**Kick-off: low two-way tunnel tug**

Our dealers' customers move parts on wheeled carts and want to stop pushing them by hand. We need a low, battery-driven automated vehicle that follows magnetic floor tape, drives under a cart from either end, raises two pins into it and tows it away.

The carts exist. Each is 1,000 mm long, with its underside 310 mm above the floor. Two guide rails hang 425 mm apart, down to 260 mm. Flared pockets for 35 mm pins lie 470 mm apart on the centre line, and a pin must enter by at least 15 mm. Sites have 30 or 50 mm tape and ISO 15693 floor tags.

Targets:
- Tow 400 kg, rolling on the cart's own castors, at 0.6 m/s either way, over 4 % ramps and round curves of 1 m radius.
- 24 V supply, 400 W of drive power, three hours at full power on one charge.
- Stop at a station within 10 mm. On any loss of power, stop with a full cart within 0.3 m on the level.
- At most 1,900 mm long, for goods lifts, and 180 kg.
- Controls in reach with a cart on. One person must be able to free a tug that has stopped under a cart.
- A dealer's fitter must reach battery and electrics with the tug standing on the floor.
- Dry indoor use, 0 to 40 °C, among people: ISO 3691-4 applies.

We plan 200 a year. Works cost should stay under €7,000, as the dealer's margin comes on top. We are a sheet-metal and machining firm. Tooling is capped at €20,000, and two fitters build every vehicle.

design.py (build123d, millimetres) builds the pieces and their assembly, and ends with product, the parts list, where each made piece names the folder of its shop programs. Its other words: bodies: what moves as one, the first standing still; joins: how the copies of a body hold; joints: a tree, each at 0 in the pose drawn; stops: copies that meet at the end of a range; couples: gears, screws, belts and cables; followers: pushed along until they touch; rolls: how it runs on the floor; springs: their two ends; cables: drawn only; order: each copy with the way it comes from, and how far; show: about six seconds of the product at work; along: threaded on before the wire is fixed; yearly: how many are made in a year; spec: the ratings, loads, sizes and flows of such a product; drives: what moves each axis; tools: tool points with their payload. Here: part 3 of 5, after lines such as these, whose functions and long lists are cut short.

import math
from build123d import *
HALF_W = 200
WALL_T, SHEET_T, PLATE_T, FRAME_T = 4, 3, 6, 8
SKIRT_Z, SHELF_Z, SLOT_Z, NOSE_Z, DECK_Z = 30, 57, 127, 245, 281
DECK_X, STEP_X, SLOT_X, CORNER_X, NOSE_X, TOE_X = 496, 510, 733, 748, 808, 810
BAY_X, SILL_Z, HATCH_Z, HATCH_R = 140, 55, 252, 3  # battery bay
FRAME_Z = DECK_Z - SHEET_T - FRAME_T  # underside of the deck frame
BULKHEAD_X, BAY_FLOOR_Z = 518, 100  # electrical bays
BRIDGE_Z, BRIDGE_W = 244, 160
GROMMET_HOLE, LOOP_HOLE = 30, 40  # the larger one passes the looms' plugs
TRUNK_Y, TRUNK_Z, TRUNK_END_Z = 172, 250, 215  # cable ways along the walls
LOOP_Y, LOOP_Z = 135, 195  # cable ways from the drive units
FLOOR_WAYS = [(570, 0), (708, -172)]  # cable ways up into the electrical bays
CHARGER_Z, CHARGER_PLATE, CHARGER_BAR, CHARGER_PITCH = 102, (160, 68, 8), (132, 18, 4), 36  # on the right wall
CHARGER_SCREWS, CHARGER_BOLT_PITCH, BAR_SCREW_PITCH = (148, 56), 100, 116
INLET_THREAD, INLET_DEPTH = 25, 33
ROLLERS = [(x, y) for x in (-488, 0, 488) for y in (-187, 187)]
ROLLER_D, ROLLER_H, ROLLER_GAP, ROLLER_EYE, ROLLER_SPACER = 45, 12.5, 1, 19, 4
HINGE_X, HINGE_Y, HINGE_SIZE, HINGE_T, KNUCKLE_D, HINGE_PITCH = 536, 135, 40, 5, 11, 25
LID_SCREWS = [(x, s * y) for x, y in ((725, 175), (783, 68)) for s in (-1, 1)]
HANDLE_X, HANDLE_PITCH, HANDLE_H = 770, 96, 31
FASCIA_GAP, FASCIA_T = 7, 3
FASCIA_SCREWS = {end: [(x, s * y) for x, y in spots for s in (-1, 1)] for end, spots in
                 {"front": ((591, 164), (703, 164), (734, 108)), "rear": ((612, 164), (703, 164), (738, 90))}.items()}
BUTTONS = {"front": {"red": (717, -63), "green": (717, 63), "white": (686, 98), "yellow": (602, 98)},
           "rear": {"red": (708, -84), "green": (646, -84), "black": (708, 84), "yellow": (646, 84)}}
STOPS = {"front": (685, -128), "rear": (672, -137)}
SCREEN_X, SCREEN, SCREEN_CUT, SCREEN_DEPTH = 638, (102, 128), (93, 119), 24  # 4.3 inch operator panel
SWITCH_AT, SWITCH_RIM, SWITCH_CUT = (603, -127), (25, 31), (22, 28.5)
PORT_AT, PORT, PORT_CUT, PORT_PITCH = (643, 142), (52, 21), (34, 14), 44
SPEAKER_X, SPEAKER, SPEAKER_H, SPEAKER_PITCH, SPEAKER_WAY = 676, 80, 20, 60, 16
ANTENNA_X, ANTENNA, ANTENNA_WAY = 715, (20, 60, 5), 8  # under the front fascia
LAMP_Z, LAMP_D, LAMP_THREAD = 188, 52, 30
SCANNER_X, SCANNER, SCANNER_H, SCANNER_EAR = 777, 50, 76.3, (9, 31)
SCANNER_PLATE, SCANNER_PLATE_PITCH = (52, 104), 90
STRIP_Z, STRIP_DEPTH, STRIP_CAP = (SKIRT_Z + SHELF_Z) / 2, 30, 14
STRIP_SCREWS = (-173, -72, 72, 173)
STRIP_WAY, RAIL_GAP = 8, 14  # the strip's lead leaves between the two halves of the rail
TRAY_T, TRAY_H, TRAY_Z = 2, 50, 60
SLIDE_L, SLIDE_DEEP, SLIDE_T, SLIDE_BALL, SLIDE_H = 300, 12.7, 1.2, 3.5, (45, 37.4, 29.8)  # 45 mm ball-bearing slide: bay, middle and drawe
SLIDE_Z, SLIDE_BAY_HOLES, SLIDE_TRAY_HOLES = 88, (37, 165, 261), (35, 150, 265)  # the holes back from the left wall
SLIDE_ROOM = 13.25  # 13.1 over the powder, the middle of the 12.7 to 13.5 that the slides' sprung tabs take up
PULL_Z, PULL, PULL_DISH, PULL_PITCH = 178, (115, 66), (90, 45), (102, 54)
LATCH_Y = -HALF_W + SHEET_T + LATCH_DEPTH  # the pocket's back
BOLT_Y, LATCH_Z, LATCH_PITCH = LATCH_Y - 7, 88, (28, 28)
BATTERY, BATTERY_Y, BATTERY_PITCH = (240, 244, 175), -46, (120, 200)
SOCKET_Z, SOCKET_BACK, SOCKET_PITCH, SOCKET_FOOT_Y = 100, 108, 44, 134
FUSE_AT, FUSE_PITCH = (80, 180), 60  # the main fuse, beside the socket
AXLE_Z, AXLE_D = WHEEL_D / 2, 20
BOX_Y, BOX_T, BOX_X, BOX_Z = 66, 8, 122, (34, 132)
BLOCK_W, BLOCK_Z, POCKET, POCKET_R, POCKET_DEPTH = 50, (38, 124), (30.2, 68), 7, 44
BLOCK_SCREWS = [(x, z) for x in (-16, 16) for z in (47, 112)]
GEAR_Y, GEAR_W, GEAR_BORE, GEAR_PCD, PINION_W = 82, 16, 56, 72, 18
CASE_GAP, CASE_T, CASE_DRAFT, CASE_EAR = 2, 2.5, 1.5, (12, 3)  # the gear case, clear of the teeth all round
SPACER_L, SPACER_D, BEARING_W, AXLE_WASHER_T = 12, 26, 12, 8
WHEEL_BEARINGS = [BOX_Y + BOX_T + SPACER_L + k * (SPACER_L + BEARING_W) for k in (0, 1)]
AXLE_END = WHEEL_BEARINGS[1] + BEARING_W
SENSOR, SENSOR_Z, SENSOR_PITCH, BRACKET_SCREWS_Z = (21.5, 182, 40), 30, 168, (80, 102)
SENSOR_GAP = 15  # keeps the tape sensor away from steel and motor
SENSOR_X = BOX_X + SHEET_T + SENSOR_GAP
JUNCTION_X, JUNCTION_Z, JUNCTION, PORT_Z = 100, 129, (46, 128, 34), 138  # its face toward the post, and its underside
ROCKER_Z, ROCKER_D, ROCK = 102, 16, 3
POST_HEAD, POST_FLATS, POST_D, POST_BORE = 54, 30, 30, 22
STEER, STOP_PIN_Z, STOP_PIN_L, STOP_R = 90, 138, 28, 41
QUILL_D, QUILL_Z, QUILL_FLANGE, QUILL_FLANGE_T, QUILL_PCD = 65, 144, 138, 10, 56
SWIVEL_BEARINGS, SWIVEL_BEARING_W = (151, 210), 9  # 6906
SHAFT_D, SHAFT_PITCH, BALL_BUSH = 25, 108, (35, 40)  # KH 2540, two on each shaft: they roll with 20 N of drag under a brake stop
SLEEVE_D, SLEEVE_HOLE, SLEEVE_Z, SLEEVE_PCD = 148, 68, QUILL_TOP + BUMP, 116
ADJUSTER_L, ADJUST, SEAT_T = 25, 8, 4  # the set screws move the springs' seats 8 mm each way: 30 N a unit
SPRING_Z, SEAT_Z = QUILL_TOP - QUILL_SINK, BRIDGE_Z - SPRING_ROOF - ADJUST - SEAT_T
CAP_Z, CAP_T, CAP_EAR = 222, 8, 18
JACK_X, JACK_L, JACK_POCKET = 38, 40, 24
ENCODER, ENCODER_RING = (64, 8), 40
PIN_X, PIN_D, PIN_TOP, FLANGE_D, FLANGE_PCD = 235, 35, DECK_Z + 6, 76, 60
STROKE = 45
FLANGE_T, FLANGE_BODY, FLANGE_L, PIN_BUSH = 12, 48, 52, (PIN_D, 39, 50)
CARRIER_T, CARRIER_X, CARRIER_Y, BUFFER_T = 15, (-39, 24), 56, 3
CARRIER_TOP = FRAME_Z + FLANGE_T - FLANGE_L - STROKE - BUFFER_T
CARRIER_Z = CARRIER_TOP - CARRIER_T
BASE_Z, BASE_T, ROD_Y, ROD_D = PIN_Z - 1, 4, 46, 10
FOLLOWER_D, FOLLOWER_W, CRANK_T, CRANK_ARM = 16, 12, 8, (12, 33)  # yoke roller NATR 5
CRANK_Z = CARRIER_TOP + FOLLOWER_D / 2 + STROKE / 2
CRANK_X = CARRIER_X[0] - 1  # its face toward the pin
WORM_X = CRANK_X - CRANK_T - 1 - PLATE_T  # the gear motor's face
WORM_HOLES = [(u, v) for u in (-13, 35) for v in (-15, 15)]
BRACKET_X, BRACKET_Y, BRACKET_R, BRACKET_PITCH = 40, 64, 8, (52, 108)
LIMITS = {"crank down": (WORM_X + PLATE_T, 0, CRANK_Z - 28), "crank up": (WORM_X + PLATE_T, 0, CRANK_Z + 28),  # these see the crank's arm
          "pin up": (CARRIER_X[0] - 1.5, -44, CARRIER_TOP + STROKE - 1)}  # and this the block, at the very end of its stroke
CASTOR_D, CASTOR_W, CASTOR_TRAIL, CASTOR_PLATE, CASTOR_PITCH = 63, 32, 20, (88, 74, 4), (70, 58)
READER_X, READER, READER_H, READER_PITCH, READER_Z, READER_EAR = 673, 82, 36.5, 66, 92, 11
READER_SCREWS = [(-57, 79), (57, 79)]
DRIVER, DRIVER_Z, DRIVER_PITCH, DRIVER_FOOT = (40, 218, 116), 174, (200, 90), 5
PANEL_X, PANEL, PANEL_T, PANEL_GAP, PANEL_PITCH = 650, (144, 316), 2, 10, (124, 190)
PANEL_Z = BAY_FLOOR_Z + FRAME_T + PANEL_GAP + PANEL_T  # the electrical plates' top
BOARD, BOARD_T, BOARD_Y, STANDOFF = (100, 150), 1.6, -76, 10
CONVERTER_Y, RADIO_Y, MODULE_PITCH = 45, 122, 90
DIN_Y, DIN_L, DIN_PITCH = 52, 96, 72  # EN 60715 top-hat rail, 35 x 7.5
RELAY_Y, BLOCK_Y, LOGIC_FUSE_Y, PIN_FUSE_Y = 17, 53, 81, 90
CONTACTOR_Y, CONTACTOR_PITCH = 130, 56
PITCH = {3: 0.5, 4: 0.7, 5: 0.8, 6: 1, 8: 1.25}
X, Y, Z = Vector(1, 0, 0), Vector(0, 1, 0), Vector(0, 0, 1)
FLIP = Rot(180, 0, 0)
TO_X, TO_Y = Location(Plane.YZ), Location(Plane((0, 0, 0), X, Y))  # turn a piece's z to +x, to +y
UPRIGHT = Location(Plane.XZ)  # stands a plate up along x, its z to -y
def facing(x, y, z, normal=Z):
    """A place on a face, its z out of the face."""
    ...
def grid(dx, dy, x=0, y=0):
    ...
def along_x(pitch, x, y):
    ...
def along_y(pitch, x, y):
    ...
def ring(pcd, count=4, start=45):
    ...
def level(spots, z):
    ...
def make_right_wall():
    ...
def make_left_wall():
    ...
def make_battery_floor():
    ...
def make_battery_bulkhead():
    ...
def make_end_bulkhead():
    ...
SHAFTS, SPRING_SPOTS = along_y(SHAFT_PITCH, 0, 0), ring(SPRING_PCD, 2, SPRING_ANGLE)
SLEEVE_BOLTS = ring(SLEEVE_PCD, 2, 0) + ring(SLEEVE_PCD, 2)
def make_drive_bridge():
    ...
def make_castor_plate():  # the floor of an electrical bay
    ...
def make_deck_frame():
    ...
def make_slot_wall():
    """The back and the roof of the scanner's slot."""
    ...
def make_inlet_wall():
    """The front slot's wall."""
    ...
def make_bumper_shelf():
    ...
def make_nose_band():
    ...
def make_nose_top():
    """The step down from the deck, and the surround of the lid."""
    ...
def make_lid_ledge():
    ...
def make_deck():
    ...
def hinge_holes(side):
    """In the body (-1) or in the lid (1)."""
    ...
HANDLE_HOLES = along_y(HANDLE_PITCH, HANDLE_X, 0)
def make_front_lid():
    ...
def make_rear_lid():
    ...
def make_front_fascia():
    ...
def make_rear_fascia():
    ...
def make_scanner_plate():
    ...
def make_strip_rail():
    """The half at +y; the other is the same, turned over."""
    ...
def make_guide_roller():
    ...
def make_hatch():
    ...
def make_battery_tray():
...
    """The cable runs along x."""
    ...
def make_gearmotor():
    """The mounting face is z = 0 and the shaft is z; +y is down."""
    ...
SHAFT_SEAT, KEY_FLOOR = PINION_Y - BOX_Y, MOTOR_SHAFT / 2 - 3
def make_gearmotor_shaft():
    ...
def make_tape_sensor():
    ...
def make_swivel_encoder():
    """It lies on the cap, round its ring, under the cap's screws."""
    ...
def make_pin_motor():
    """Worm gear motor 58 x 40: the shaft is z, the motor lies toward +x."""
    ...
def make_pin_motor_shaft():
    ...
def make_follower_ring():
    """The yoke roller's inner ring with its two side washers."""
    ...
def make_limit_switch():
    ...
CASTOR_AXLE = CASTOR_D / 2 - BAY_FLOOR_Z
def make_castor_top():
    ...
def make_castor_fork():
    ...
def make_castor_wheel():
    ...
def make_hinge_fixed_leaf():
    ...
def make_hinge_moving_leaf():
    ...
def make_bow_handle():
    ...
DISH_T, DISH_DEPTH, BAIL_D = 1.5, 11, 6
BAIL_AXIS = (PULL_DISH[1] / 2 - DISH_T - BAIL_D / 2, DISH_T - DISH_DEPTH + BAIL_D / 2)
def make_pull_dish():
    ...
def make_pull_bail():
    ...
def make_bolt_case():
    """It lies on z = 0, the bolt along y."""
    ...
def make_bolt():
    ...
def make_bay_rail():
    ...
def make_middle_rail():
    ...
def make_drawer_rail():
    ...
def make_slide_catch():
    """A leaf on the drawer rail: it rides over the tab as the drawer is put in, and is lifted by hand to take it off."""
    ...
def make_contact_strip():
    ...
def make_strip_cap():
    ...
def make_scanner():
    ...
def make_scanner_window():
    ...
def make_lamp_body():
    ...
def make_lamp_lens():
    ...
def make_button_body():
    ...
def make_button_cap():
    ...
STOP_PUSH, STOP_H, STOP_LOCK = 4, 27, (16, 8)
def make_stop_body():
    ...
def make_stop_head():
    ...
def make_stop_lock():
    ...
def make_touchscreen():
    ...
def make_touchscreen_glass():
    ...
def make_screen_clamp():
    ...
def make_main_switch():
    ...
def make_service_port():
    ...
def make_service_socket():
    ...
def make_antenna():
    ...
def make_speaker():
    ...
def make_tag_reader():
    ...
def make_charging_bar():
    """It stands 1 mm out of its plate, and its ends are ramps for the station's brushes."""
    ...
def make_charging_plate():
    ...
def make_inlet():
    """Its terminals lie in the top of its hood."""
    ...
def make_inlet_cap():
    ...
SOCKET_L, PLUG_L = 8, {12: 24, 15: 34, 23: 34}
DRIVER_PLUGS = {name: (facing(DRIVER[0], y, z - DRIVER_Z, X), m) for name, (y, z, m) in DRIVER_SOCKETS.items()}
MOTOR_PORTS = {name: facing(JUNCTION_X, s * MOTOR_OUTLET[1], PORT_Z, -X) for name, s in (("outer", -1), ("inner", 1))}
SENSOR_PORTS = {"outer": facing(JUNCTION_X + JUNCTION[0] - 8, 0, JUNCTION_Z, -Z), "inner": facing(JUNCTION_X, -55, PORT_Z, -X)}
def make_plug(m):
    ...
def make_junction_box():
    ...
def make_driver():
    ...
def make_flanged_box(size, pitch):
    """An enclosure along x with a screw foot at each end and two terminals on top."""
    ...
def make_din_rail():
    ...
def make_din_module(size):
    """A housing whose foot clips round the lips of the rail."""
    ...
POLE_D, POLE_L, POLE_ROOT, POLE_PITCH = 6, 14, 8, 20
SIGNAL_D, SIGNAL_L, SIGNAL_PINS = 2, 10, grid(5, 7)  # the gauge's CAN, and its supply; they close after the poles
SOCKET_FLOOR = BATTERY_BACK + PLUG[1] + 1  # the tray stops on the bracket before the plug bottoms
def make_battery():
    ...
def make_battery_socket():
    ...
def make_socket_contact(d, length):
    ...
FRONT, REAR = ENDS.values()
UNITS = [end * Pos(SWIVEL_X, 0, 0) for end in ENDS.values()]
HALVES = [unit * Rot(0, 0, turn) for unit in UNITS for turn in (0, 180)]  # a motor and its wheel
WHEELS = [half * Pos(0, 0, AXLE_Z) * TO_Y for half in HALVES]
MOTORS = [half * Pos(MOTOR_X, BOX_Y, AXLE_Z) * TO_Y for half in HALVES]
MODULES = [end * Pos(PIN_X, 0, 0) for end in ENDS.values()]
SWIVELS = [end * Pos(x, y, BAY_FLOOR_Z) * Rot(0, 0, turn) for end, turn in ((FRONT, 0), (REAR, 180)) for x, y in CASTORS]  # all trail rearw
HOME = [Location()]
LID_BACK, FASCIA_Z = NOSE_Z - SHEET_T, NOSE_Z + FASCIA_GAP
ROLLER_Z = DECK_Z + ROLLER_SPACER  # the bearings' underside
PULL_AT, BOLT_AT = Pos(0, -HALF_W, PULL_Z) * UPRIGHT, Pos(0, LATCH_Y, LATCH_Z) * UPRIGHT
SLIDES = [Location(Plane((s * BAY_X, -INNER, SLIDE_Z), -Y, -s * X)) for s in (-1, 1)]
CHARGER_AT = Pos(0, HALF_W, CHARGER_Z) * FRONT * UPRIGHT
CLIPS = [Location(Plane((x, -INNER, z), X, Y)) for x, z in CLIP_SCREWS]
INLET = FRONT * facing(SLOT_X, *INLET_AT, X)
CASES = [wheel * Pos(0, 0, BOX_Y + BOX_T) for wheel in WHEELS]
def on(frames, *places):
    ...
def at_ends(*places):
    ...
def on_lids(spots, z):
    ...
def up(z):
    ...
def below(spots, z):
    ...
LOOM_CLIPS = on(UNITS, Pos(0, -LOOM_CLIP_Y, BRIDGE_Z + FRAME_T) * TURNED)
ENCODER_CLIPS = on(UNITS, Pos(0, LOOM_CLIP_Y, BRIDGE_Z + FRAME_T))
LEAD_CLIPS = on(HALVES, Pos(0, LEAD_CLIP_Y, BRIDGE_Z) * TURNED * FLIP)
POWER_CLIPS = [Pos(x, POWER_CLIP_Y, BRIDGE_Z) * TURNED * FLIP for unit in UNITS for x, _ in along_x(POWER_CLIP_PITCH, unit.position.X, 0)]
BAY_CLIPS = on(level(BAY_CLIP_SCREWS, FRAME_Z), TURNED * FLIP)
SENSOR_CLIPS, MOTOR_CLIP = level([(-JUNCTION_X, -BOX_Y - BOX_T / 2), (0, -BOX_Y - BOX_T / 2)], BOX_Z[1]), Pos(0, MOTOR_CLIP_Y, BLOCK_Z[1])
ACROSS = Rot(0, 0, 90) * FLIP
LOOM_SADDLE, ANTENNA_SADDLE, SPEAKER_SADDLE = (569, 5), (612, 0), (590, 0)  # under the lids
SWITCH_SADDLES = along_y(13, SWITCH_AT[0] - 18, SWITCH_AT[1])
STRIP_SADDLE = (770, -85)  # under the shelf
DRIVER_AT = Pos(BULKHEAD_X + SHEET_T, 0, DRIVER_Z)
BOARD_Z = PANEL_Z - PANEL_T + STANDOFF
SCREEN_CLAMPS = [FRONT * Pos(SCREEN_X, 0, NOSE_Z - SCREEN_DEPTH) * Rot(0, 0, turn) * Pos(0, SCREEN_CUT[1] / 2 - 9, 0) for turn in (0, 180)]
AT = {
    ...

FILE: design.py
    "Grommet": at_ends(*[Pos(x, s * TRUNK_Y, z) * TO_X for x, z in ((BAY_X, TRUNK_Z), (BULKHEAD_X, TRUNK_END_Z)) for s in (-1, 1)]),
    "Loop grommet": at_ends(*[Pos(BULKHEAD_X, s * LOOP_Y, LOOP_Z) * TO_X for s in (-1, 1)]),
    "Floor grommet": at_ends(*level(FLOOR_WAYS, BAY_FLOOR_Z)),
    "Cable clip": CLIPS + LEAD_CLIPS + BAY_CLIPS,
    "Loom clip": LOOM_CLIPS,
    "Encoder lead clip": ENCODER_CLIPS,
    "Power clip": POWER_CLIPS,
    "Lid saddle": on([FRONT], Pos(*LOOM_SADDLE, LID_BACK) * ACROSS, *below(SWITCH_SADDLES, LID_BACK)) + below([SPEAKER_SADDLE], LID_BACK),
    "Screen saddle": on([FRONT], *below([ANTENNA_SADDLE], NOSE_Z - SCREEN_DEPTH)),
    "Shelf saddle": at_ends(Pos(*STRIP_SADDLE, SHELF_Z - SHEET_T) * ACROSS),
    "Bridge clip screw": on(LEAD_CLIPS + POWER_CLIPS, up(2 * CLIP_T)),
    "Loom clip screw": on(LOOM_CLIPS + ENCODER_CLIPS, up(2 * CLIP_T)),
    "Bay clip screw": on(BAY_CLIPS, up(2 * CLIP_T)),
    "Clip screw": on(CLIPS, up(-WALL_T) * FLIP),
    "Clip nut": on(CLIPS, up(2 * CLIP_T)),
    # guide rollers
    "Guide roller": level(ROLLERS, DECK_Z + ROLLER_GAP),
    "Roller bearing inner ring": level(ROLLERS, ROLLER_Z),
    "Roller bearing outer ring": level(ROLLERS, ROLLER_Z),
    "Roller circlip": level(ROLLERS, ROLLER_Z - 1.05),
    "Roller spacer": level(ROLLERS, DECK_Z),
    "Roller screw": level(ROLLERS, ROLLER_Z + 7),
    # motor boxes
    "Centre block": UNITS,
    "Rocker pad": on(UNITS, up(BLOCK_Z[1] - POCKET_DEPTH)),
    "Rocker pin": on(UNITS, Pos(-BLOCK_W / 2, 0, ROCKER_Z) * TO_X),
    "Box side": on(HALVES, Pos(0, BOX_Y, 0) * UPRIGHT),
    "Box screw": on(HALVES, *[facing(x, BOX_Y + BOX_T, z, Y) for x, z in BLOCK_SCREWS]),
    "Wheel gearmotor": MOTORS,
    "Gearmotor screw": on(HALVES, *[facing(x, BOX_Y + BOX_T, z, Y) for x, z in motor_holes()]),
    "Gearmotor shaft": MOTORS,
    "Pinion key": on(MOTORS, Pos(KEY_FLOOR, 0, SHAFT_SEAT + PINION_W / 2)),
    "Pinion": on(MOTORS, up(SHAFT_SEAT)),
    "Pinion washer": on(MOTORS, up(SHAFT_SEAT + PINION_W)),

    "Pinion screw": on(MOTORS, up(SHAFT_SEAT + PINION_W + 1.2)),
    "Axle": on(UNITS, up(AXLE_Z) * TO_Y),
    "Axle spacer": on(WHEELS, up(WHEEL_BEARINGS[0] - SPACER_L), up(WHEEL_BEARINGS[1] - SPACER_L)),
    "Axle washer": on(WHEELS, up(AXLE_END)),
    "Axle screw": on(WHEELS, up(AXLE_END + AXLE_WASHER_T)),
    "Wheel bearing inner ring": on(WHEELS, *map(up, WHEEL_BEARINGS)),
    "Wheel bearing outer ring": on(WHEELS, *map(up, WHEEL_BEARINGS)),
    "Wheel hub": WHEELS,
    "Tyre": WHEELS,
    "Wheel gear": on(WHEELS, up(GEAR_Y)),
    "Gear screw": on(WHEELS, *below(ring(GEAR_PCD), GEAR_Y)),
    "Gear case": CASES,
    "Case screw": on(CASES, *level(CASE_EARS, CASE_EAR[1])),
    "Grease nipple": on(CASES, Pos(*CASE_NIPPLE, CASE_TOP)),
    "Sensor bracket": on(HALVES, Pos(BOX_X, 0, 0) * TO_X),
    "Sensor bracket screw": on(HALVES, *[facing(BOX_X + SHEET_T, s * (BOX_Y + BOX_T / 2), z, X) for s in (-1, 1) for z in BRACKET_SCREWS_Z]),
    "Tape sensor nut": on(HALVES, *[facing(BOX_X, s * SENSOR_PITCH / 2, SENSOR_Z + SENSOR[2] / 2, -X) for s in (-1, 1)]),
    "Sensor spacer": on(HALVES, *[facing(BOX_X + SHEET_T, s * SENSOR_PITCH / 2, SENSOR_Z + SENSOR[2] / 2, X) for s in (-1, 1)]),
    "Tape sensor": on(HALVES, Pos(SENSOR_X, 0, SENSOR_Z)),
    "Tape sensor screw": on(HALVES, *[facing(SENSOR_X + SENSOR[0], s * SENSOR_PITCH / 2, SENSOR_Z + SENSOR[2] / 2, X) for s in (-1, 1)]),
    "Junction box": UNITS,
    "Junction box screw": on(UNITS, *level(along_y(2 * BOX_Y + BOX_T, JUNCTION_X, 0), BOX_Z[1] + 3)),
    "Motor plug": on(UNITS, *MOTOR_PORTS.values()),
    "Sensor plug": on(UNITS, *SENSOR_PORTS.values()),
    "Sensor lead clip": on(UNITS, *SENSOR_CLIPS),
    "Motor lead clip": on(UNITS, MOTOR_CLIP),
    "Lead clip screw": on(on(UNITS, *SENSOR_CLIPS, MOTOR_CLIP), up(2 * CLIP_T)),
    # swivels and suspension
    "Swivel post": UNITS,
    "Rocker bush": on(UNITS, Pos(-12.5, 0, ROCKER_Z) * TO_X),
    "Steering stop pin": on(on(UNITS, *STOP_PINS), up(-STOP_PIN_DEPTH)),
    "Encoder magnet": on(UNITS, up(POST_TOP)),
    "Post spacer": on(UNITS, up(QUILL_STEP)),
    "Post circlip": on(UNITS, up(CLIP_Z + 0.05)),
    "Swivel bearing inner ring": on(UNITS, *map(up, SWIVEL_BEARINGS)),
    "Swivel bearing outer ring": on(UNITS, *map(up, SWIVEL_BEARINGS)),
    "Quill": UNITS,
    "Steering stop screw": on(UNITS, Pos(-STOP_R, 0, QUILL_Z) * FLIP),
    "Guide shaft": on(UNITS, *level(SHAFTS, 0)),
    "Shaft screw": on(UNITS, *below(SHAFTS, QUILL_Z + SHAFT_SINK[1])),
    "Quill cap": on(UNITS, up(CAP_Z + CAP_T)),
    "Cap screw": on(UNITS, *level(ring(QUILL_PCD), CAP_Z + CAP_T + ENCODER[1])),
    "Jack screw": on(UNITS, Pos(JACK_X, 0, CAP_Z + JACK_L + 0.5)),
    "Swivel encoder": on(UNITS, up(CAP_Z + CAP_T)),
    "Suspension spring": on(UNITS, *level(SPRING_SPOTS, SPRING_Z)),
    "Spring seat": on(UNITS, *level(SPRING_SPOTS, SEAT_Z)),
    "Preload screw": on(UNITS, *level(SPRING_SPOTS, SEAT_Z + SEAT_T + ADJUSTER_L)),
    "Sleeve": UNITS,
    "Sleeve bush": on(UNITS, *level(SHAFTS, SLEEVE_Z), *level(SHAFTS, BRIDGE_Z - BALL_BUSH[1])),
    "Sleeve bolt": on(UNITS, *level(SLEEVE_BOLTS, BRIDGE_Z + FRAME_T)),
    # castors
    "Castor top": SWIVELS,
    "Castor fork": SWIVELS,
    "Castor wheel": on(SWIVELS, facing(-CASTOR_TRAIL, 0, CASTOR_AXLE, Y)),
    "Castor screw": on(SWIVELS, *below(grid(*CASTOR_PITCH), -CASTOR_PLATE[2])),
    # tow pin modules
    "Pin bracket": MODULES,
    "Pin bracket screw": on(MODULES, *level(grid(*BRACKET_PITCH), FRAME_Z + FRAME_T)),
    "Pin flange": on(MODULES, up(FRAME_Z)),
    "Pin bush": on(MODULES, up(FRAME_Z + FLANGE_END)),
    "Flange screw": on(MODULES, *level(ring(FLANGE_PCD), FRAME_Z + FLANGE_T - FLANGE_SINK[1])),
    "Tow pin": MODULES,
    "Pin block": on(MODULES, up(CARRIER_TOP)),
    "Block set screw": on(MODULES, facing(PIN_GROOVE[0] / 2 + 10, 0, CARRIER_Z + CARRIER_T / 2, X)),
    "Pin circlip": on(MODULES, up(CARRIER_Z - 1.55)),
    "Pin buffer": on(MODULES, up(CARRIER_TOP)),
    "Guide rod": on(MODULES, *level(along_y(2 * ROD_Y, 0, 0), 0)),
    "Rod screw": on(MODULES, *level(along_y(2 * ROD_Y, 0, 0), FRAME_Z)),
    "Spring base": on(MODULES, up(BASE_Z)),
    "Spring mandrel": on(MODULES, up(BASE_Z)),
    "Base screw": on(MODULES, *below([(0, 0), *along_y(2 * ROD_Y, 0, 0)], BASE_Z - BASE_T)),
    "Pin spring": on(MODULES, up(BASE_Z)),
    "Pin motor": on(MODULES, Pos(WORM_X, 0, CRANK_Z) * TO_X),
    "Pin motor shaft": on(MODULES, Pos(WORM_X, 0, CRANK_Z) * TO_X),
    "Pin motor screw": on(MODULES, *[facing(WORM_X + PLATE_T, y, CRANK_Z + z, X) for y, z in WORM_HOLES]),
    "Crank": on(MODULES, Pos(CRANK_X, 0, CRANK_Z) * TO_X),
    "Crank set screw": on(MODULES, facing(CRANK_X - CRANK_T / 2, -11, CRANK_Z, -Y)),
    "Cam follower ring": on(MODULES, Pos(CRANK_X, 0, CRANK_Z - STROKE / 2) * TO_X),
    "Cam follower roller": on(MODULES, Pos(CRANK_X + 0.5, 0, CRANK_Z - STROKE / 2) * TO_X),
    "Cam follower screw": on(MODULES, Pos(CRANK_X + FOLLOWER_W, 0, CRANK_Z - STROKE / 2) * TO_X),
    "Limit switch": on(MODULES, *[facing(*at, X) for at in LIMITS.values()]),
    "Limit switch nut": on(MODULES, *[Pos(WORM_X, y, z) * TO_X * FLIP for _, y, z in LIMITS.values()]),
    # lids
    "Front lid": [FRONT * up(NOSE_Z)],
    "Rear lid": [REAR * up(NOSE_Z)],
    "Front fascia": [FRONT * up(FASCIA_Z)],
    "Rear fascia": [REAR * up(FASCIA_Z)],
    "Fascia spacer": on_lids(FASCIA_SCREWS.get, NOSE_Z),
    "Fascia screw": on_lids(FASCIA_SCREWS.get, FASCIA_Z + FASCIA_T),
    "Fascia nut": on(on_lids(FASCIA_SCREWS.get, LID_BACK), FLIP),
    "Lid screw": at_ends(*level(LID_SCREWS, NOSE_Z)),
    "Hinge fixed leaf": at_ends(*level(along_y(2 * HINGE_Y, HINGE_X, 0), NOSE_Z)),
    "Hinge moving leaf": at_ends(*level(along_y(2 * HINGE_Y, HINGE_X, 0), NOSE_Z)),
    "Hinge body screw": at_ends(*level(hinge_holes(-1), NOSE_Z + HINGE_T)),
    "Hinge body nut": at_ends(*below(hinge_holes(-1), LID_BACK)),
    "Hinge lid screw": at_ends(*level(hinge_holes(1), NOSE_Z + HINGE_T)),
    "Lid nut": at_ends(*below(hinge_holes(1) + HANDLE_HOLES, LID_BACK)),
    "Bow handle": at_ends(Pos(HANDLE_X, 0, NOSE_Z)),
    "Handle screw": at_ends(*level(HANDLE_HOLES, NOSE_Z + 5)),
    "Push button": on_lids(lambda end: BUTTONS[end].values(), NOSE_Z),
    "Push button nut": on_lids(lambda end: BUTTONS[end].values(), LID_BACK - 5),
    **{f"{colour.title()} button cap": on_lids(lambda end: [at for name, at in BUTTONS[end].items() if name == colour], NOSE_Z)
       for colour in ("red", "green", "yellow", "white", "black")},
    "Emergency stop body": on_lids(lambda end: [STOPS[end]], NOSE_Z),
    "Emergency stop head": on_lids(lambda end: [STOPS[end]], NOSE_Z),
    "Emergency stop lock": on_lids(lambda end: [STOPS[end]], NOSE_Z + STOP_H),
    "Emergency stop nut": on_lids(lambda end: [STOPS[end]], LID_BACK - 5),
    "Touchscreen": [FRONT * Pos(SCREEN_X, 0, NOSE_Z)],
    "Touchscreen glass": [FRONT * Pos(SCREEN_X, 0, NOSE_Z)],
    "Screen clamp": SCREEN_CLAMPS,
    "Screen clamp screw": on(SCREEN_CLAMPS, up(-2) * FLIP),
    "Main switch": [FRONT * Pos(*SWITCH_AT, NOSE_Z)],
    "Service port": [FRONT * Pos(*PORT_AT, NOSE_Z)],
    "Service socket": [FRONT * Pos(*PORT_AT, NOSE_Z)],
    "Port screw": on([FRONT], *level(along_x(PORT_PITCH, *PORT_AT), NOSE_Z + 1.5)),
    "Port nut": on([FRONT], *below(along_x(PORT_PITCH, *PORT_AT), LID_BACK)),
    "Antenna": [FRONT * Pos(ANTENNA_X, 0, NOSE_Z)],
    "Speaker": [REAR * Pos(SPEAKER_X, 0, NOSE_Z)],
    "Speaker screw": below(grid(SPEAKER_PITCH, SPEAKER_PITCH, SPEAKER_X), LID_BACK),
    # noses
    "Lamp body": at_ends(facing(NOSE_X, 0, LAMP_Z, X)),
    "Lamp lens": at_ends(facing(NOSE_X, 0, LAMP_Z, X)),
    "Lamp nut": at_ends(facing(NOSE_X - SHEET_T, 0, LAMP_Z, -X)),
    "Scanner plate": at_ends(Pos(SCANNER_X, 0, SHELF_Z + SHEET_T)),
    "Scanner plate screw": at_ends(*level(along_y(SCANNER_PLATE_PITCH, SCANNER_X, 0), SHELF_Z + SHEET_T)),
    "Laser scanner": at_ends(Pos(SCANNER_X, 0, SHELF_Z + SHEET_T)),
    "Scanner window": at_ends(Pos(SCANNER_X, 0, SHELF_Z + SHEET_T)),
    "Scanner screw": at_ends(*level(along_y(2 * SCANNER_EAR[1], SCANNER_X + SCANNER_EAR[0], 0), SHELF_Z + SHEET_T + 3)),
    "Strip grommet": at_ends(facing(TOE_X, 0, STRIP_Z, -X)),
    "Strip rail": at_ends(Pos(TOE_X, 0, STRIP_Z), Pos(TOE_X, 0, STRIP_Z) * FLIP),
    "Strip rail screw": at_ends(*[facing(TOE_X - SHEET_T, y, STRIP_Z, -X) for y in STRIP_SCREWS]),
    "Contact strip": at_ends(Pos(TOE_X, 0, STRIP_Z)),
    "Strip end cap": at_ends(*level(along_y(2 * HALF_W - STRIP_CAP, TOE_X, 0), STRIP_Z)),
    "Charging inlet": [INLET],
    "Inlet cap": [INLET],
    "Inlet nut": [INLET * up(-SHEET_T) * FLIP],
    # battery
    "Hatch": [Pos(0, -HALF_W, 0) * UPRIGHT],
    "Battery tray": [up(TRAY_Z)],
    "Latch pocket": [Pos(0, LATCH_Y, TRAY_Z + TRAY_T)],
    "Pull dish": [PULL_AT],
    "Pull bail": [PULL_AT * Pos(0, *BAIL_AXIS)],
    "Pull screw": on([PULL_AT], *level(grid(*PULL_PITCH), DISH_T)),
    "Pull nut": on([PULL_AT], *below(grid(*PULL_PITCH), -SHEET_T)),
    "Spring bolt case": [BOLT_AT],
    "Spring bolt": [BOLT_AT],
    "Bolt case screw": on([BOLT_AT], *level(grid(*LATCH_PITCH), 2)),
    "Battery": [Pos(0, BATTERY_Y, TRAY_Z + TRAY_T)],
    "Battery screw": below(grid(*BATTERY_PITCH, 0, BATTERY_Y), TRAY_Z),
    "Slide bay rail": SLIDES,
    "Slide middle rail": SLIDES,
    "Slide drawer rail": SLIDES,
    "Slide catch": SLIDES,
    "Bay rail screw": on(SLIDES, *[Pos(-back, 0, SLIDE_T) for back in SLIDE_BAY_HOLES]),
    "Drawer rail screw": on(SLIDES, *below([(-back, 0) for back in SLIDE_TRAY_HOLES], SLIDE_DEEP - SLIDE_T)),
    "Tray nut": on(SLIDES, *[Pos(-back, 0, SLIDE_ROOM + TRAY_T) for back in SLIDE_TRAY_HOLES]),
    "Socket bracket": [Pos(0, SOCKET_BACK, SILL_Z)],
    "Socket bracket screw": level(along_x(SOCKET_PITCH, 0, SOCKET_FOOT_Y), SILL_Z + SHEET_T),
    "Socket bracket nut": below(along_x(SOCKET_PITCH, 0, SOCKET_FOOT_Y), SILL_Z - SHEET_T),
    "Battery socket": [Pos(0, SOCKET_BACK, SOCKET_Z)],
    "Socket contact": [facing(x, y, SOCKET_Z, -Y) for x, y in along_x(POLE_PITCH, 0, SOCKET_FLOOR + POLE_ROOT)],
    "Signal contact": [facing(x, SOCKET_FLOOR + POLE_ROOT, SOCKET_Z + z, -Y) for x, z in SIGNAL_PINS],
    "Socket screw": [facing(x, y, SOCKET_Z, Y) for x, y in along_x(SOCKET_PITCH, 0, SOCKET_BACK + SHEET_T)],
    "Fuse holder": [Pos(*FUSE_AT, SILL_Z)],
    "Fuse holder screw": level(along_x(FUSE_PITCH, *FUSE_AT), SILL_Z + 3),
    "Charging plate": [CHARGER_AT],
    "Charging bar": on([CHARGER_AT], *level(along_y(CHARGER_PITCH, 0, 0), CHARGER_PLATE[2] + 1)),
    "Charging bar screw": on([CHARGER_AT], *level(grid(BAR_SCREW_PITCH, CHARGER_PITCH), CHARGER_PLATE[2] + 1)),
    "Charging plate screw": on([CHARGER_AT], *level(grid(*CHARGER_SCREWS), CHARGER_PLATE[2])),
    "Charging plate bolt": on([CHARGER_AT], *level(along_x(CHARGER_BOLT_PITCH, 0, 0), CHARGER_PLATE[2] - 5)),
    # electrics
    "Reader bracket": at_ends(*HOME),
    "Reader bracket screw": at_ends(*[facing(SLOT_X, y, z, X) for y, z in READER_SCREWS]),
    "Reader bracket nut": at_ends(*[facing(SLOT_X - 2 * SHEET_T, y, z, -X) for y, z in READER_SCREWS]),
    "Reader nut": at_ends(*level(grid(READER_PITCH, READER_PITCH, READER_X), READER_Z + SHEET_T)),
    "Tag reader": at_ends(Pos(READER_X, 0, READER_Z)),
    "Reader screw": at_ends(*below(grid(READER_PITCH, READER_PITCH, READER_X), READER_Z - READER_EAR)),
    "Motor driver": at_ends(DRIVER_AT),
    "Power plug": at_ends(*[DRIVER_AT * DRIVER_PLUGS[name][0] for name in ("motors", "power")]),
    "Bus plug": at_ends(DRIVER_AT * DRIVER_PLUGS["CAN"][0]),
    "Signal plug": at_ends(DRIVER_AT * DRIVER_PLUGS["signals"][0]),
    "Driver screw": at_ends(*[facing(BULKHEAD_X + SHEET_T + DRIVER_FOOT, y, z, X) for y, z in grid(*DRIVER_PITCH, 0, DRIVER_Z)]),
    "Control plate": [FRONT * up(PANEL_Z)],
    "Power plate": [REAR * up(PANEL_Z)],
    "Plate spacer": at_ends(*level(grid(*PANEL_PITCH, PANEL_X), BAY_FLOOR_Z + FRAME_T)),
    "Plate screw": at_ends(*level(grid(*PANEL_PITCH, PANEL_X), PANEL_Z)),
    "Board standoff": at_ends(*level(BOARD_SCREWS, PANEL_Z - PANEL_T)),
    "Controller board": at_ends(Pos(PANEL_X, BOARD_Y, BOARD_Z)),
    "Board screw": at_ends(*level(BOARD_SCREWS, BOARD_Z + BOARD_T)),
    "Logic converter": [FRONT * Pos(PANEL_X, CONVERTER_Y, PANEL_Z)],
    "Radio": [FRONT * Pos(PANEL_X, RADIO_Y, PANEL_Z)],
    "Contactor": [Pos(PANEL_X, CONTACTOR_Y, PANEL_Z)],
    "Module screw": on([FRONT], *level(MODULE_SCREWS, PANEL_Z + 3)),
    "Contactor screw": level(POWER_SCREWS, PANEL_Z + 3),
    "Module nut": on([FRONT], *below(MODULE_SCREWS, PANEL_Z - PANEL_T)),
    "Power plate nut": below(POWER_SCREWS + DIN_SCREWS, PANEL_Z - PANEL_T),
    "DIN rail": [Pos(PANEL_X, DIN_Y, PANEL_Z)],
    "DIN rail screw": level(DIN_SCREWS, PANEL_Z + 1),
    "Safety relay": [Pos(PANEL_X, RELAY_Y, PANEL_Z)],
    "Distribution block": [Pos(PANEL_X, BLOCK_Y, PANEL_Z)],
    "Fuse terminal": [Pos(PANEL_X, y, PANEL_Z) for y in (LOGIC_FUSE_Y, PIN_FUSE_Y)],
}
CONVERTER, RADIO, CONTACTOR, FUSE = (74, 60, 28), (74, 50, 24), (44, 42, 50), (48, 24, 24)
RELAY, BLOCK, FUSE_TERMINAL = (99, 22.5, 80), (66, 45, 44), (66, 8, 44)


def copies(name, piece):
    return [place * piece for place in AT[name]]


if __name__ == "__main__":
    assembly = Compound(children=[
        *copies("Left wall", make_left_wall()),  # Left wall
        *copies("Right wall", make_right_wall()),  # Right wall
        *copies("Battery floor", make_battery_floor()),  # Battery floor
        *copies("Battery bulkhead", make_battery_bulkhead()),  # Battery bulkhead
        *copies("End bulkhead", make_end_bulkhead()),  # End bulkhead
        *copies("Drive bridge", make_drive_bridge()),  # Drive bridge
        *copies("Castor plate", make_castor_plate()),  # Castor plate
        *copies("Deck frame", make_deck_frame()),  # Deck frame
        *copies("Inlet wall", make_inlet_wall()),  # Inlet wall
        *copies("Slot wall", make_slot_wall()),  # Slot wall
        *copies("Bumper shelf", make_bumper_shelf()),  # Bumper shelf
        *copies("Nose band", make_nose_band()),  # Nose band
        *copies("Nose top", make_nose_top()),  # Nose top
        *copies("Lid ledge", make_lid_ledge()),  # Lid ledge
        *copies("Deck", make_deck()),  # Deck
        *copies("Front lid", make_front_lid()),  # Front lid
        *copies("Rear lid", make_rear_lid()),  # Rear lid
        *copies("Front fascia", make_front_fascia()),  # Front fascia
        *copies("Rear fascia", make_rear_fascia()),  # Rear fascia
        *copies("Scanner plate", make_scanner_plate()),  # Scanner plate
        *copies("Strip rail", make_strip_rail()),  # Strip rail
        *copies("Guide roller", make_guide_roller()),  # Guide roller
        *copies("Hatch", make_hatch()),  # Hatch
        *copies("Battery tray", make_battery_tray()),  # Battery tray
        *copies("Latch pocket", make_latch_pocket()),  # Latch pocket
        *copies("Socket bracket", make_socket_bracket()),  # Socket bracket
        *copies("Centre block", make_centre_block()),  # Centre block
        *copies("Rocker pad", make_rocker_pad()),  # Rocker pad
        *copies("Box side", make_box_side()),  # Box side
        *copies("Sensor bracket", make_sensor_bracket()),  # Sensor bracket
        *copies("Axle", make_axle()),  # Axle
        *copies("Axle spacer", make_axle_spacer()),  # Axle spacer
        *copies("Axle washer", make_axle_washer()),  # Axle washer
        *copies("Wheel hub", make_wheel_hub()),  # Wheel hub
        *copies("Tyre", make_tyre()),  # Tyre
        *copies("Wheel gear", make_wheel_gear()),  # Wheel gear
        *copies("Pinion", make_pinion()),  # Pinion
        *copies("Gear case", make_gear_case()),  # Gear case
        *copies("Rocker pin", make_rocker_pin()),  # Rocker pin
        *copies("Swivel post", make_swivel_post()),  # Swivel post
        *copies("Post spacer", make_post_spacer()),  # Post spacer
        *copies("Quill", make_quill()),  # Quill
        *copies("Guide shaft", make_guide_shaft()),  # Guide shaft
        *copies("Sleeve", make_sleeve()),  # Sleeve
        *copies("Quill cap", make_quill_cap()),  # Quill cap
        *copies("Suspension spring", make_suspension_spring()),  # Suspension spring
        *copies("Spring seat", make_spring_seat()),  # Spring seat
        *copies("Tow pin", make_tow_pin()),  # Tow pin
        *copies("Pin flange", make_pin_flange()),  # Pin flange
        *copies("Pin bracket", make_pin_bracket()),  # Pin bracket
        *copies("Pin block", make_pin_block()),  # Pin block
        *copies("Guide rod", make_guide_rod()),  # Guide rod
        *copies("Spring base", make_spring_base()),  # Spring base
        *copies("Spring mandrel", make_spring_mandrel()),  # Spring mandrel
        *copies("Pin spring", make_pin_spring()),  # Pin spring
        *copies("Crank", make_crank()),  # Crank
        *copies("Reader bracket", make_reader_bracket()),  # Reader bracket
        *copies("Control plate", make_control_plate()),  # Control plate
        *copies("Power plate", make_power_plate()),  # Power plate
        *copies("Controller board", make_controller_board()),  # Controller board
        *copies("Deck screw", make_sunk_screw(4, 10)),  # Deck screw
        *copies("Clip screw", make_sunk_screw(4, 12)),  # Clip screw
        *copies("Bridge clip screw", make_button_screw(4, 10)),  # Bridge clip screw
        *copies("Loom clip screw", make_button_screw(4, 10)),  # Loom clip screw
        *copies("Bay clip screw", make_button_screw(4, 8)),  # Bay clip screw
        *copies("Junction box screw", make_button_screw(4, 10)),  # Junction box screw
        *copies("Lead clip screw", make_button_screw(4, 8)),  # Lead clip screw
        *copies("Roller screw", make_button_screw(8, 25)),  # Roller screw
        *copies("Box screw", make_sunk_screw(6, 20)),  # Box screw
        *copies("Gearmotor screw", make_sunk_screw(6, 20)),  # Gearmotor screw
        *copies("Pinion screw", make_button_screw(5, 12)),  # Pinion screw
        *copies("Axle screw", make_button_screw(8, 20)),  # Axle screw
        *copies("Gear screw", make_cap_screw(6, 25)),  # Gear screw
        *copies("Case screw", make_button_screw(4, 10)),  # Case screw
        *copies("Sensor bracket screw", make_button_screw(4, 10)),  # Sensor bracket screw
        *copies("Tape sensor screw", make_cap_screw(4, 45)),  # Tape sensor screw
        *copies("Steering stop screw", make_cap_screw(8, 10)),  # Steering stop screw
        *copies("Shaft screw", make_button_screw(8, 16)),  # Shaft screw
        *copies("Cap screw", make_cap_screw(4, 25)),  # Cap screw
        *copies("Jack screw", make_set_screw(8, JACK_L)),  # Jack screw
        *copies("Preload screw", make_set_screw(8, ADJUSTER_L)),  # Preload screw
        *copies("Sleeve bolt", make_sunk_screw(8, 25)),  # Sleeve bolt
        *copies("Castor screw", make_button_screw(8, 12)),  # Castor screw
        *copies("Pin bracket screw", make_sunk_screw(6, 16)),  # Pin bracket screw
        *copies("Flange screw", make_cap_screw(5, 12)),  # Flange screw
        *copies("Block set screw", make_set_screw(6, 10)),  # Block set screw
        *copies("Rod screw", make_sunk_screw(6, 16)),  # Rod screw
        *copies("Base screw", make_button_screw(6, 16)),  # Base screw
        *copies("Pin motor screw", make_sunk_screw(4, 12)),  # Pin motor screw
        *copies("Crank set screw", make_set_screw(4, 8)),  # Crank set screw
        *copies("Cam follower screw", make_button_screw(5, 20)),  # Cam follower screw
        *copies("Fascia screw", make_button_screw(3, 16)),  # Fascia screw
        *copies("Lid screw", make_sunk_screw(3, 6)),  # Lid screw
        *copies("Hinge body screw", make_sunk_screw(4, 10)),  # Hinge body screw
        *copies("Hinge lid screw", make_sunk_screw(4, 10)),  # Hinge lid screw
        *copies("Handle screw", make_sunk_screw(4, 10)),  # Handle screw
        *copies("Screen clamp screw", make_button_screw(4, 10)),  # Screen clamp screw
        *copies("Port screw", make_button_screw(3, 6)),  # Port screw
        *copies("Speaker screw", make_button_screw(4, 12)),  # Speaker screw
        *copies("Scanner plate screw", make_sunk_screw(3, 6)),  # Scanner plate screw
        *copies("Scanner screw", make_button_screw(3, 6)),  # Scanner screw
        *copies("Strip rail screw", make_button_screw(4, 8)),  # Strip rail screw
        *copies("Pull screw", make_button_screw(4, 8)),  # Pull screw
        *copies("Bolt case screw", make_button_screw(3, 6)),  # Bolt case screw
        *copies("Battery screw", make_button_screw(5, 10)),  # Battery screw
        *copies("Bay rail screw", make_low_screw(4, 6)),  # Bay rail screw
        *copies("Drawer rail screw", make_low_screw(4, 6)),  # Drawer rail screw
        *copies("Socket bracket screw", make_button_screw(4, 12)),  # Socket bracket screw
        *copies("Socket screw", make_button_screw(4, 12)),  # Socket screw
        *copies("Fuse holder screw", make_button_screw(4, 8)),  # Fuse holder screw
        *copies("Charging plate screw", make_sunk_screw(4, 12)),  # Charging plate screw
        *copies("Charging plate bolt", make_cap_screw(5, 8)),  # Charging plate bolt
        *copies("Reader bracket screw", make_button_screw(4, 8)),  # Reader bracket screw
        *copies("Reader screw", make_cap_screw(4, 16)),  # Reader screw
        *copies("Driver screw", make_button_screw(4, 10)),  # Driver screw
        *copies("Plate screw", make_cap_screw(5, 20)),  # Plate screw
        *copies("Board screw", make_button_screw(3, 6)),  # Board screw
        *copies("Module screw", make_button_screw(4, 8)),  # Module screw
        *copies("Contactor screw", make_button_screw(4, 8)),  # Contactor screw
        *copies("DIN rail screw", make_button_screw(4, 6)),  # DIN rail screw
        *copies("Grommet", make_grommet(SHEET_T)),  # Grommet
        *copies("Loop grommet", make_grommet(SHEET_T, LOOP_HOLE)),  # Loop grommet
        *copies("Floor grommet", make_grommet(FRAME_T)),  # Floor grommet
        *copies("Cable clip", make_cable_clip("lead")),  # Cable clip
        *copies("Sensor lead clip", make_cable_clip("sensor")),  # Sensor lead clip
        *copies("Motor lead clip", make_cable_clip("motor")),  # Motor lead clip
        *copies("Encoder lead clip", make_cable_clip("sensor")),  # Encoder lead clip
        *copies("Loom clip", make_cable_clip("loom")),  # Loom clip
        *copies("Power clip", make_cable_clip("power")),  # Power clip

        *copies("Clip nut", make_nut(4, 7, 5)),  # Clip nut
        *copies("Socket bracket nut", make_nut(4, 7, 5)),  # Socket bracket nut
        *copies("Hinge body nut", make_clinch_nut()),  # Hinge body nut
        *copies("Lid nut", make_clinch_nut()),  # Lid nut
        *copies("Fascia nut", make_clinch_nut(3)),  # Fascia nut
        *copies("Port nut", make_clinch_nut(3)),  # Port nut
        *copies("Tray nut", make_clinch_nut()),  # Tray nut
        *copies("Pull nut", make_clinch_nut()),  # Pull nut
        *copies("Tape sensor nut", make_clinch_nut()),  # Tape sensor nut
        *copies("Reader nut", make_clinch_nut()),  # Reader nut
        *copies("Reader bracket nut", make_clinch_nut()),  # Reader bracket nut
        *copies("Module nut", make_clinch_nut()),  # Module nut
        *copies("Power plate nut", make_clinch_nut()),  # Power plate nut
        *copies("Lid saddle", make_cable_saddle()),  # Lid saddle
        *copies("Screen saddle", make_cable_saddle()),  # Screen saddle
        *copies("Shelf saddle", make_cable_saddle()),  # Shelf saddle
        *copies("Roller circlip", make_bore_circlip()),  # Roller circlip
        *copies("Roller bearing inner ring", make_ring(8, 12.5, 7)),  # Roller bearing inner ring
        *copies("Roller bearing outer ring", make_outer_ring(12.5, 22, 7)),  # Roller bearing outer ring
        *copies("Roller spacer", make_ring(8.2, 12, ROLLER_SPACER)),  # Roller spacer
        *copies("Wheel gearmotor", make_gearmotor()),  # Wheel gearmotor
        *copies("Gearmotor shaft", make_gearmotor_shaft()),  # Gearmotor shaft
        *copies("Pinion key", make_key()),  # Pinion key
        *copies("Pinion washer", make_ring(5.3, 20, 1.2)),  # Pinion washer
        *copies("Strip grommet", make_grommet(SHEET_T, STRIP_WAY, 1.5)),  # Strip grommet
        *copies("Wheel bearing inner ring", make_ring(AXLE_D, 27, BEARING_W)),  # Wheel bearing inner ring
        *copies("Wheel bearing outer ring", make_outer_ring(27, 42, BEARING_W)),  # Wheel bearing outer ring
        *copies("Tape sensor", make_tape_sensor()),  # Tape sensor
        *copies("Sensor spacer", make_ring(4.3, 10, SENSOR_GAP)),  # Sensor spacer
        *copies("Rocker bush", make_ring(ROCKER_D + 0.04, ROCKER_D + 2, 25)),  # Rocker bush
        *copies("Steering stop pin", make_dowel(8, STOP_PIN_L)),  # Steering stop pin
        *copies("Encoder magnet", make_magnet()),  # Encoder magnet
        *copies("Post circlip", make_circlip(CLIP_GROOVE[0], 1.5, 3.5)),  # Post circlip
        *copies("Swivel bearing inner ring", make_ring(POST_D, POST_COLLAR, SWIVEL_BEARING_W)),  # Swivel bearing inner ring
        *copies("Swivel bearing outer ring", make_outer_ring(POST_COLLAR, 47, SWIVEL_BEARING_W)),  # Swivel bearing outer ring
        *copies("Swivel encoder", make_swivel_encoder()),  # Swivel encoder
        *copies("Sleeve bush", make_ring(SHAFT_D + 0.03, *BALL_BUSH)),  # Sleeve bush
        *copies("Grease nipple", make_grease_nipple()),  # Grease nipple
        *copies("Castor top", make_castor_top()),  # Castor top
        *copies("Castor fork", make_castor_fork()),  # Castor fork
        *copies("Castor wheel", make_castor_wheel()),  # Castor wheel
        *copies("Pin bush", make_ring(PIN_D + 0.02, *PIN_BUSH[1:])),  # Pin bush
        *copies("Pin circlip", make_circlip(PIN_CLIP_GROOVE[0], 1.5, 3.5)),  # Pin circlip
        *copies("Pin buffer", make_ring(PIN_D + 1, FLANGE_BODY, BUFFER_T)),  # Pin buffer
        *copies("Pin motor", make_pin_motor()),  # Pin motor
        *copies("Pin motor shaft", make_pin_motor_shaft()),  # Pin motor shaft
        *copies("Cam follower ring", make_follower_ring()),  # Cam follower ring
        *copies("Cam follower roller", make_ring(8.04, FOLLOWER_D, FOLLOWER_W - 1)),  # Cam follower roller
        *copies("Limit switch", make_limit_switch()),  # Limit switch
        *copies("Limit switch nut", make_nut(8, 13, 4)),  # Limit switch nut
        *copies("Fascia spacer", make_ring(3.2, 8, FASCIA_GAP)),  # Fascia spacer
        *copies("Hinge fixed leaf", make_hinge_fixed_leaf()),  # Hinge fixed leaf
        *copies("Hinge moving leaf", make_hinge_moving_leaf()),  # Hinge moving leaf
        *copies("Bow handle", make_bow_handle()),  # Bow handle
        *copies("Push button", make_button_body()),  # Push button
        *copies("Push button nut", make_nut(22, 27, 5)),  # Push button nut
        *copies("Red button cap", make_button_cap()),  # Red button cap
        *copies("Green button cap", make_button_cap()),  # Green button cap
        *copies("Yellow button cap", make_button_cap()),  # Yellow button cap
        *copies("White button cap", make_button_cap()),  # White button cap
        *copies("Black button cap", make_button_cap()),  # Black button cap
        *copies("Emergency stop body", make_stop_body()),  # Emergency stop body
        *copies("Emergency stop head", make_stop_head()),  # Emergency stop head
        *copies("Emergency stop lock", make_stop_lock()),  # Emergency stop lock
        *copies("Emergency stop nut", make_nut(22, 27, 5)),  # Emergency stop nut
        *copies("Touchscreen", make_touchscreen()),  # Touchscreen
        *copies("Touchscreen glass", make_touchscreen_glass()),  # Touchscreen glass
        *copies("Screen clamp", make_screen_clamp()),  # Screen clamp
        *copies("Main switch", make_main_switch()),  # Main switch
        *copies("Service port", make_service_port()),  # Service port
        *copies("Service socket", make_service_socket()),  # Service socket
        *copies("Antenna", make_antenna()),  # Antenna
        *copies("Speaker", make_speaker()),  # Speaker
        *copies("Lamp body", make_lamp_body()),  # Lamp body
        *copies("Lamp lens", make_lamp_lens()),  # Lamp lens
        *copies("Lamp nut", make_nut(LAMP_THREAD, 36, 6)),  # Lamp nut
        *copies("Laser scanner", make_scanner()),  # Laser scanner
        *copies("Scanner window", make_scanner_window()),  # Scanner window
        *copies("Contact strip", make_contact_strip()),  # Contact strip
        *copies("Strip end cap", make_strip_cap()),  # Strip end cap
        *copies("Pull dish", make_pull_dish()),  # Pull dish
        *copies("Pull bail", make_pull_bail()),  # Pull bail
        *copies("Spring bolt case", make_bolt_case()),  # Spring bolt case
        *copies("Spring bolt", make_bolt()),  # Spring bolt
        *copies("Slide bay rail", make_bay_rail()),  # Slide bay rail
        *copies("Slide middle rail", make_middle_rail()),  # Slide middle rail
        *copies("Slide drawer rail", make_drawer_rail()),  # Slide drawer rail
        *copies("Slide catch", make_slide_catch()),  # Slide catch
        *copies("Battery", make_battery()),  # Battery
        *copies("Battery socket", make_battery_socket()),  # Battery socket
        *copies("Socket contact", make_socket_contact(POLE_D, POLE_L)),  # Socket contact
        *copies("Signal contact", make_socket_contact(SIGNAL_D, SIGNAL_L)),  # Signal contact
        *copies("Tag reader", make_tag_reader()),  # Tag reader
        *copies("Charging plate", make_charging_plate()),  # Charging plate
        *copies("Charging bar", make_charging_bar()),  # Charging bar
        *copies("Charging bar screw", make_sunk_screw(4, 8)),  # Charging bar screw
        *copies("Charging inlet", make_inlet()),  # Charging inlet
        *copies("Inlet cap", make_inlet_cap()),  # Inlet cap
        *copies("Inlet nut", make_nut(INLET_THREAD, 30, 6)),  # Inlet nut
        *copies("Motor driver", make_driver()),  # Motor driver
        *copies("Junction box", make_junction_box()),  # Junction box
        *copies("Motor plug", make_plug(15)),  # Motor plug
        *copies("Sensor plug", make_plug(12)),  # Sensor plug
        *copies("Signal plug", make_plug(12)),  # Signal plug
        *copies("Bus plug", make_plug(12)),  # Bus plug
        *copies("Power plug", make_plug(23)),  # Power plug
        *copies("Plate spacer", make_ring(5.3, 10, PANEL_GAP)),  # Plate spacer
        *copies("Board standoff", make_ring(3, 4.2, STANDOFF)),  # Board standoff
        *copies("Logic converter", make_flanged_box(CONVERTER, MODULE_PITCH)),  # Logic converter
        *copies("Radio", make_flanged_box(RADIO, MODULE_PITCH)),  # Radio
        *copies("Contactor", make_flanged_box(CONTACTOR, CONTACTOR_PITCH)),  # Contactor
        *copies("Fuse holder", make_flanged_box(FUSE, FUSE_PITCH)),  # Fuse holder
        *copies("DIN rail", make_din_rail()),  # DIN rail
        *copies("Safety relay", make_din_module(RELAY)),  # Safety relay
        *copies("Distribution block", make_din_module(BLOCK)),  # Distribution block
        *copies("Fuse terminal", make_din_module(FUSE_TERMINAL)),  # Fuse terminal
    ])


# ---- The pieces
def spot(frame, x=0, y=0, z=0):
    return [round(v, 3) for v in (frame * Pos(x, y, z)).position]


def way(frame, x=0, y=0, z=0):
    return [round(v, 4) + 0 for v in (frame * Pos(x, y, z)).position - frame.position]


def made(folder, material, finish):
    return {"folder": folder, "material": material, "finish": finish}


def bought(name, material=None, finish=None, grams=None, **more):
    return {key: value for key, value in dict(bought=name, material=material, finish=finish, grams=grams, **more).items() if value}


def thread(male, d, pitch, start, end):
    return {"male": male, "d": d, "pitch": pitch, "from": list(start), "to": list(end)}


def threaded(male, d, pitch, z0, z1):
    return [thread(male, d, pitch, (0, 0, z0), (0, 0, z1))]


def socket_thread(place, m):
    return thread(True, m, 1, spot(place), spot(place, z=SOCKET_L))


def tapped_at(spots, m, z0, z1):
    return [thread(False, m, PITCH[m], (x, y, z0), (x, y, z1)) for x, y in spots]


GEARMOTOR = "brushless gear motor 24 V 100 W 6 A 3000 rpm with Hall encoder, 90 mm, 15:1, 5 N m, with spring-applied brake 0.5 N m, 24 V 7 W"
WORM_MOTOR = "worm gear motor 24 V 10 rpm, 3.5 N m, 58 x 40, shaft 8 mm, with suppression capacitor"
FOLLOWER = "yoke track roller NATR 5, 5 x 16 x 12, sealed"
CASTOR = "heavy swivel castor, top plate 88 x 74, 63 x 32 polyurethane, 100 high, 120 kg"
HINGE = "torque hinge 40 x 40, left, 1.2 N m, for M4"
TIE_BASE = "adhesive tie base 12.5 x 12.5 with its cable tie"
BUTTON = "industrial push button 22 mm, momentary, flush, 2 NO, 24 V"
STOP = "low emergency stop button 22 mm, 40 mm mushroom, latching, key release, 2 NC"
PANEL_NUT = "nylon lock nut M22 x 1.5"
HMI = "operator panel with 4.3 inch touchscreen, 24 V 5 W, RS-485"
PORT_UNIT = "panel service port, USB and D-sub 9"
LAMP = "LED signal lamp 24 V 2 W, three colours, 52 mm, M30"
LIDAR = "laser scanner 24 V 3 W, 270 degrees, 0.05 to 5 m, a slow field, and a fixed stop field on two test-pulsed outputs, 50 x 50 x 76"
PULL_UNIT = "recessed folding handle 115 x 66, stainless, with return spring"
BOLT = "spring slam bolt 7 mm, bevelled, 12 mm throw, stainless, with its spring"
SLIDE = "ball-bearing drawer slide 45 x 300, full extension, 45 kg, with sprung tabs for a side room of 12.7 to 13.5"
LOW_SCREW = "ultra-low-head socket screw M4 x 6, head 8 x 1.5, with thread lock"
DRAWER_SOCKET = "floating drawer socket, 2 poles of 80 A and 4 signal contacts"
CHARGER = "charging contact plate 160 x 68, 2 copper bars, 30 A, with blocking diode"
INLET_UNIT = "panel inlet for a charging lead, M25, 2 poles, 24 V 30 A, with blocking diode and screw cap"
SWIVEL_BEARING = "deep groove ball bearing 6906-2RS, 30 x 47 x 9"
ANGLE_ENCODER = "hollow-shaft absolute magnetic angle encoder 24 V, 12 bit, CAN, 64 mm, bore 20"

PIECES = {
    "Left wall": made("left_wall", "mild steel S235", "white paint"),
    "Right wall": made("right_wall", "mild steel S235", "white paint"),
    "Battery floor": made("battery_floor", "mild steel S235", "white paint"),
    "Battery bulkhead": made("battery_bulkhead", "mild steel S235", "white paint"),
    "End bulkhead": made("end_bulkhead", "mild steel S235", "white paint"),
    "Drive bridge": made("drive_bridge", "mild steel S235", "white paint"),
    "Castor plate": made("castor_plate", "mild steel S235", "white paint"),
    "Deck frame": made("deck_frame", "mild steel S235", "white paint"),
    "Inlet wall": made("inlet_wall", "mild steel S235", "white paint"),
    "Slot wall": made("slot_wall", "mild steel S235", "white paint"),
    "Bumper shelf": made("bumper_shelf", "mild steel S235", "white paint"),
    "Nose band": made("nose_band", "mild steel S235", "white paint"),
    "Nose top": made("nose_top", "mild steel S235", "white paint"),
    "Lid ledge": made("lid_ledge", "mild steel S235", "white paint"),
    "Deck": made("deck", "mild steel S235", "white paint"),
    "Front lid": made("front_lid", "aluminium 5052-H32", "white paint"),
    "Rear lid": made("rear_lid", "aluminium 5052-H32", "white paint"),
    "Front fascia": made("front_fascia", "acrylic", "white plastic"),
    "Rear fascia": made("rear_fascia", "acrylic", "white plastic"),
    "Scanner plate": made("scanner_plate", "mild steel S235", "white paint"),
    "Strip rail": made("strip_rail", "aluminium 6063-T6", "aluminium"),
    "Guide roller": made("guide_roller", "PA6", "white plastic"),
    "Hatch": made("hatch", "mild steel S235", "white paint"),
    "Battery tray": made("battery_tray", "mild steel S235", "white paint"),
    "Latch pocket": made("latch_pocket", "mild steel S235", "white paint"),
    "Socket bracket": made("socket_bracket", "mild steel S235", "zinc steel"),
    "Centre block": made("centre_block", "aluminium 6061-T6", "black anodised aluminium"),
    "Rocker pad": made("rocker_pad", "rubber NBR", "black rubber"),
    "Box side": made("box_side", "mild steel S235", "blackened steel"),
    "Sensor bracket": made("sensor_bracket", "aluminium 5052-H32", "black anodised aluminium"),
    "Axle": made("axle", "alloy steel 42CrMo4", "blackened steel"),
    "Axle spacer": made("axle_spacer", "free-cutting steel 11SMnPb30", "blackened steel"),
    "Axle washer": made("axle_washer", "steel C45", "blackened steel"),
    "Wheel hub": made("wheel_hub", "steel C45", "blackened steel"),
    "Tyre": made("tyre", "TPU", "#4a2f12 rubber"),
    "Wheel gear": made("wheel_gear", "case-hardening steel 16MnCr5", "blackened steel"),
    "Pinion": made("pinion", "case-hardening steel 16MnCr5", "blackened steel"),
    "Gear case": made("gear_case", "PA6-GF30", "black plastic"),
    "Rocker pin": made("rocker_pin", "alloy steel 42CrMo4", "blackened steel"),
    "Swivel post": made("swivel_post", "alloy steel 42CrMo4", "blackened steel"),
    "Post spacer": made("post_spacer", "free-cutting steel 11SMnPb30", "blackened steel"),
    "Quill": made("quill", "steel C45", "blackened steel"),
    "Guide shaft": made("guide_shaft", "hardened shaft steel", "ground steel"),
    "Sleeve": made("sleeve", "aluminium 6061-T6", "black anodised aluminium"),
    "Quill cap": made("quill_cap", "mild steel S235", "blackened steel"),
    "Suspension spring": made("suspension_spring", "spring steel", "blackened steel"),
    "Spring seat": made("spring_seat", "free-cutting steel 11SMnPb30", "blackened steel"),
    "Tow pin": made("tow_pin", "steel C45", "blackened steel"),
    "Pin flange": made("pin_flange", "steel C45", "blackened steel"),
    "Pin bracket": made("pin_bracket", "mild steel S235", "zinc steel"),
    "Pin block": made("pin_block", "aluminium 6061-T6", "aluminium"),
    "Guide rod": made("guide_rod", "free-cutting steel 11SMnPb30", "zinc steel"),
    "Spring base": made("spring_base", "mild steel S235", "zinc steel"),
    "Spring mandrel": made("spring_mandrel", "acetal (POM)", "black plastic"),
    "Pin spring": made("pin_spring", "spring steel", "steel"),
    "Crank": made("crank", "mild steel S235", "zinc steel"),
    "Reader bracket": made("reader_bracket", "mild steel S235", "zinc steel"),
    "Control plate": made("control_plate", "galvanised steel DX51D", "zinc steel"),
    "Power plate": made("power_plate", "galvanised steel DX51D", "zinc steel"),
    "Controller board": made("controller_board", "FR4", "green plastic"),
    "Deck screw": bought("ISO10642 M4x10 with thread lock", finish="zinc steel"),
    "Clip screw": bought("ISO10642 M4x12", finish="zinc steel"),
    "Bridge clip screw": bought("ISO7380 M4x10 with thread lock", finish="zinc steel"),
    "Loom clip screw": bought("ISO7380 M4x10 with thread lock", finish="zinc steel"),
    "Bay clip screw": bought("ISO7380 M4x8 with thread lock", finish="zinc steel"),
    "Junction box screw": bought("ISO7380 M4x10 with thread lock", finish="zinc steel"),
    "Lead clip screw": bought("ISO7380 M4x8 with thread lock", finish="zinc steel"),
    "Roller screw": bought("ISO7380 M8x25 with thread lock", finish="zinc steel"),
    "Box screw": bought("ISO10642 M6x20 with thread lock"),
    "Gearmotor screw": bought("ISO10642 M6x20 with thread lock"),
    "Pinion screw": bought("ISO7380 M5x12 with thread lock"),
    "Axle screw": bought("ISO7380 M8x20 with thread lock"),
    "Gear screw": bought("ISO4762 M6x25 with thread lock"),
    "Case screw": bought("ISO7380 M4x10 with thread lock", finish="zinc steel"),
    "Sensor bracket screw": bought("ISO7380 M4x10 with thread lock", finish="zinc steel"),
    "Tape sensor screw": bought("ISO4762 M4x45 stainless A2 with thread lock", finish="stainless steel"),
    "Steering stop screw": bought("ISO4762 M8x10 with thread lock", finish="zinc steel"),
    "Shaft screw": bought("ISO7380 M8x16 with thread lock"),
    "Cap screw": bought("ISO4762 M4x25 with thread lock"),
    "Jack screw": bought("ISO4026 M8x40 with nylon patch"),
    "Preload screw": bought("ISO4026 M8x25 with nylon patch"),
    "Sleeve bolt": bought("ISO10642 M8x25 with thread lock"),
    "Castor screw": bought("ISO7380 M8x12 with thread lock", finish="zinc steel"),
    "Pin bracket screw": bought("ISO10642 M6x16 with thread lock", finish="zinc steel"),
    "Flange screw": bought("ISO4762 M5x12 with thread lock"),
    "Block set screw": bought("ISO4026 M6x10 with thread lock", finish="zinc steel"),
    "Rod screw": bought("ISO10642 M6x16 with thread lock", finish="zinc steel"),
    "Base screw": bought("ISO7380 M6x16 with thread lock", finish="zinc steel"),
    "Pin motor screw": bought("ISO10642 M4x12 with thread lock", finish="zinc steel"),
    "Crank set screw": bought("ISO4026 M4x8 with thread lock", finish="zinc steel"),
    "Cam follower screw": bought("ISO7380 M5x20 with thread lock"),
    "Fascia screw": bought("ISO7380 M3x16", finish="zinc steel"),
    "Lid screw": bought("ISO10642 M3x6", finish="zinc steel"),
    "Hinge body screw": bought("ISO10642 M4x10 with thread lock"),
    "Hinge lid screw": bought("ISO10642 M4x10 with thread lock"),
    "Handle screw": bought("ISO10642 M4x10 with thread lock", finish="zinc steel"),
    "Screen clamp screw": bought("ISO7380 M4x10", finish="zinc steel"),
    "Port screw": bought("ISO7380 M3x6"),
    "Speaker screw": bought("ISO7380 M4x12", finish="zinc steel"),
    "Scanner plate screw": bought("ISO10642 M3x6 with thread lock", finish="zinc steel"),
    "Scanner screw": bought("ISO7380 M3x6 with thread lock", finish="zinc steel"),
    "Strip rail screw": bought("ISO7380 M4x8 with thread lock", finish="zinc steel"),
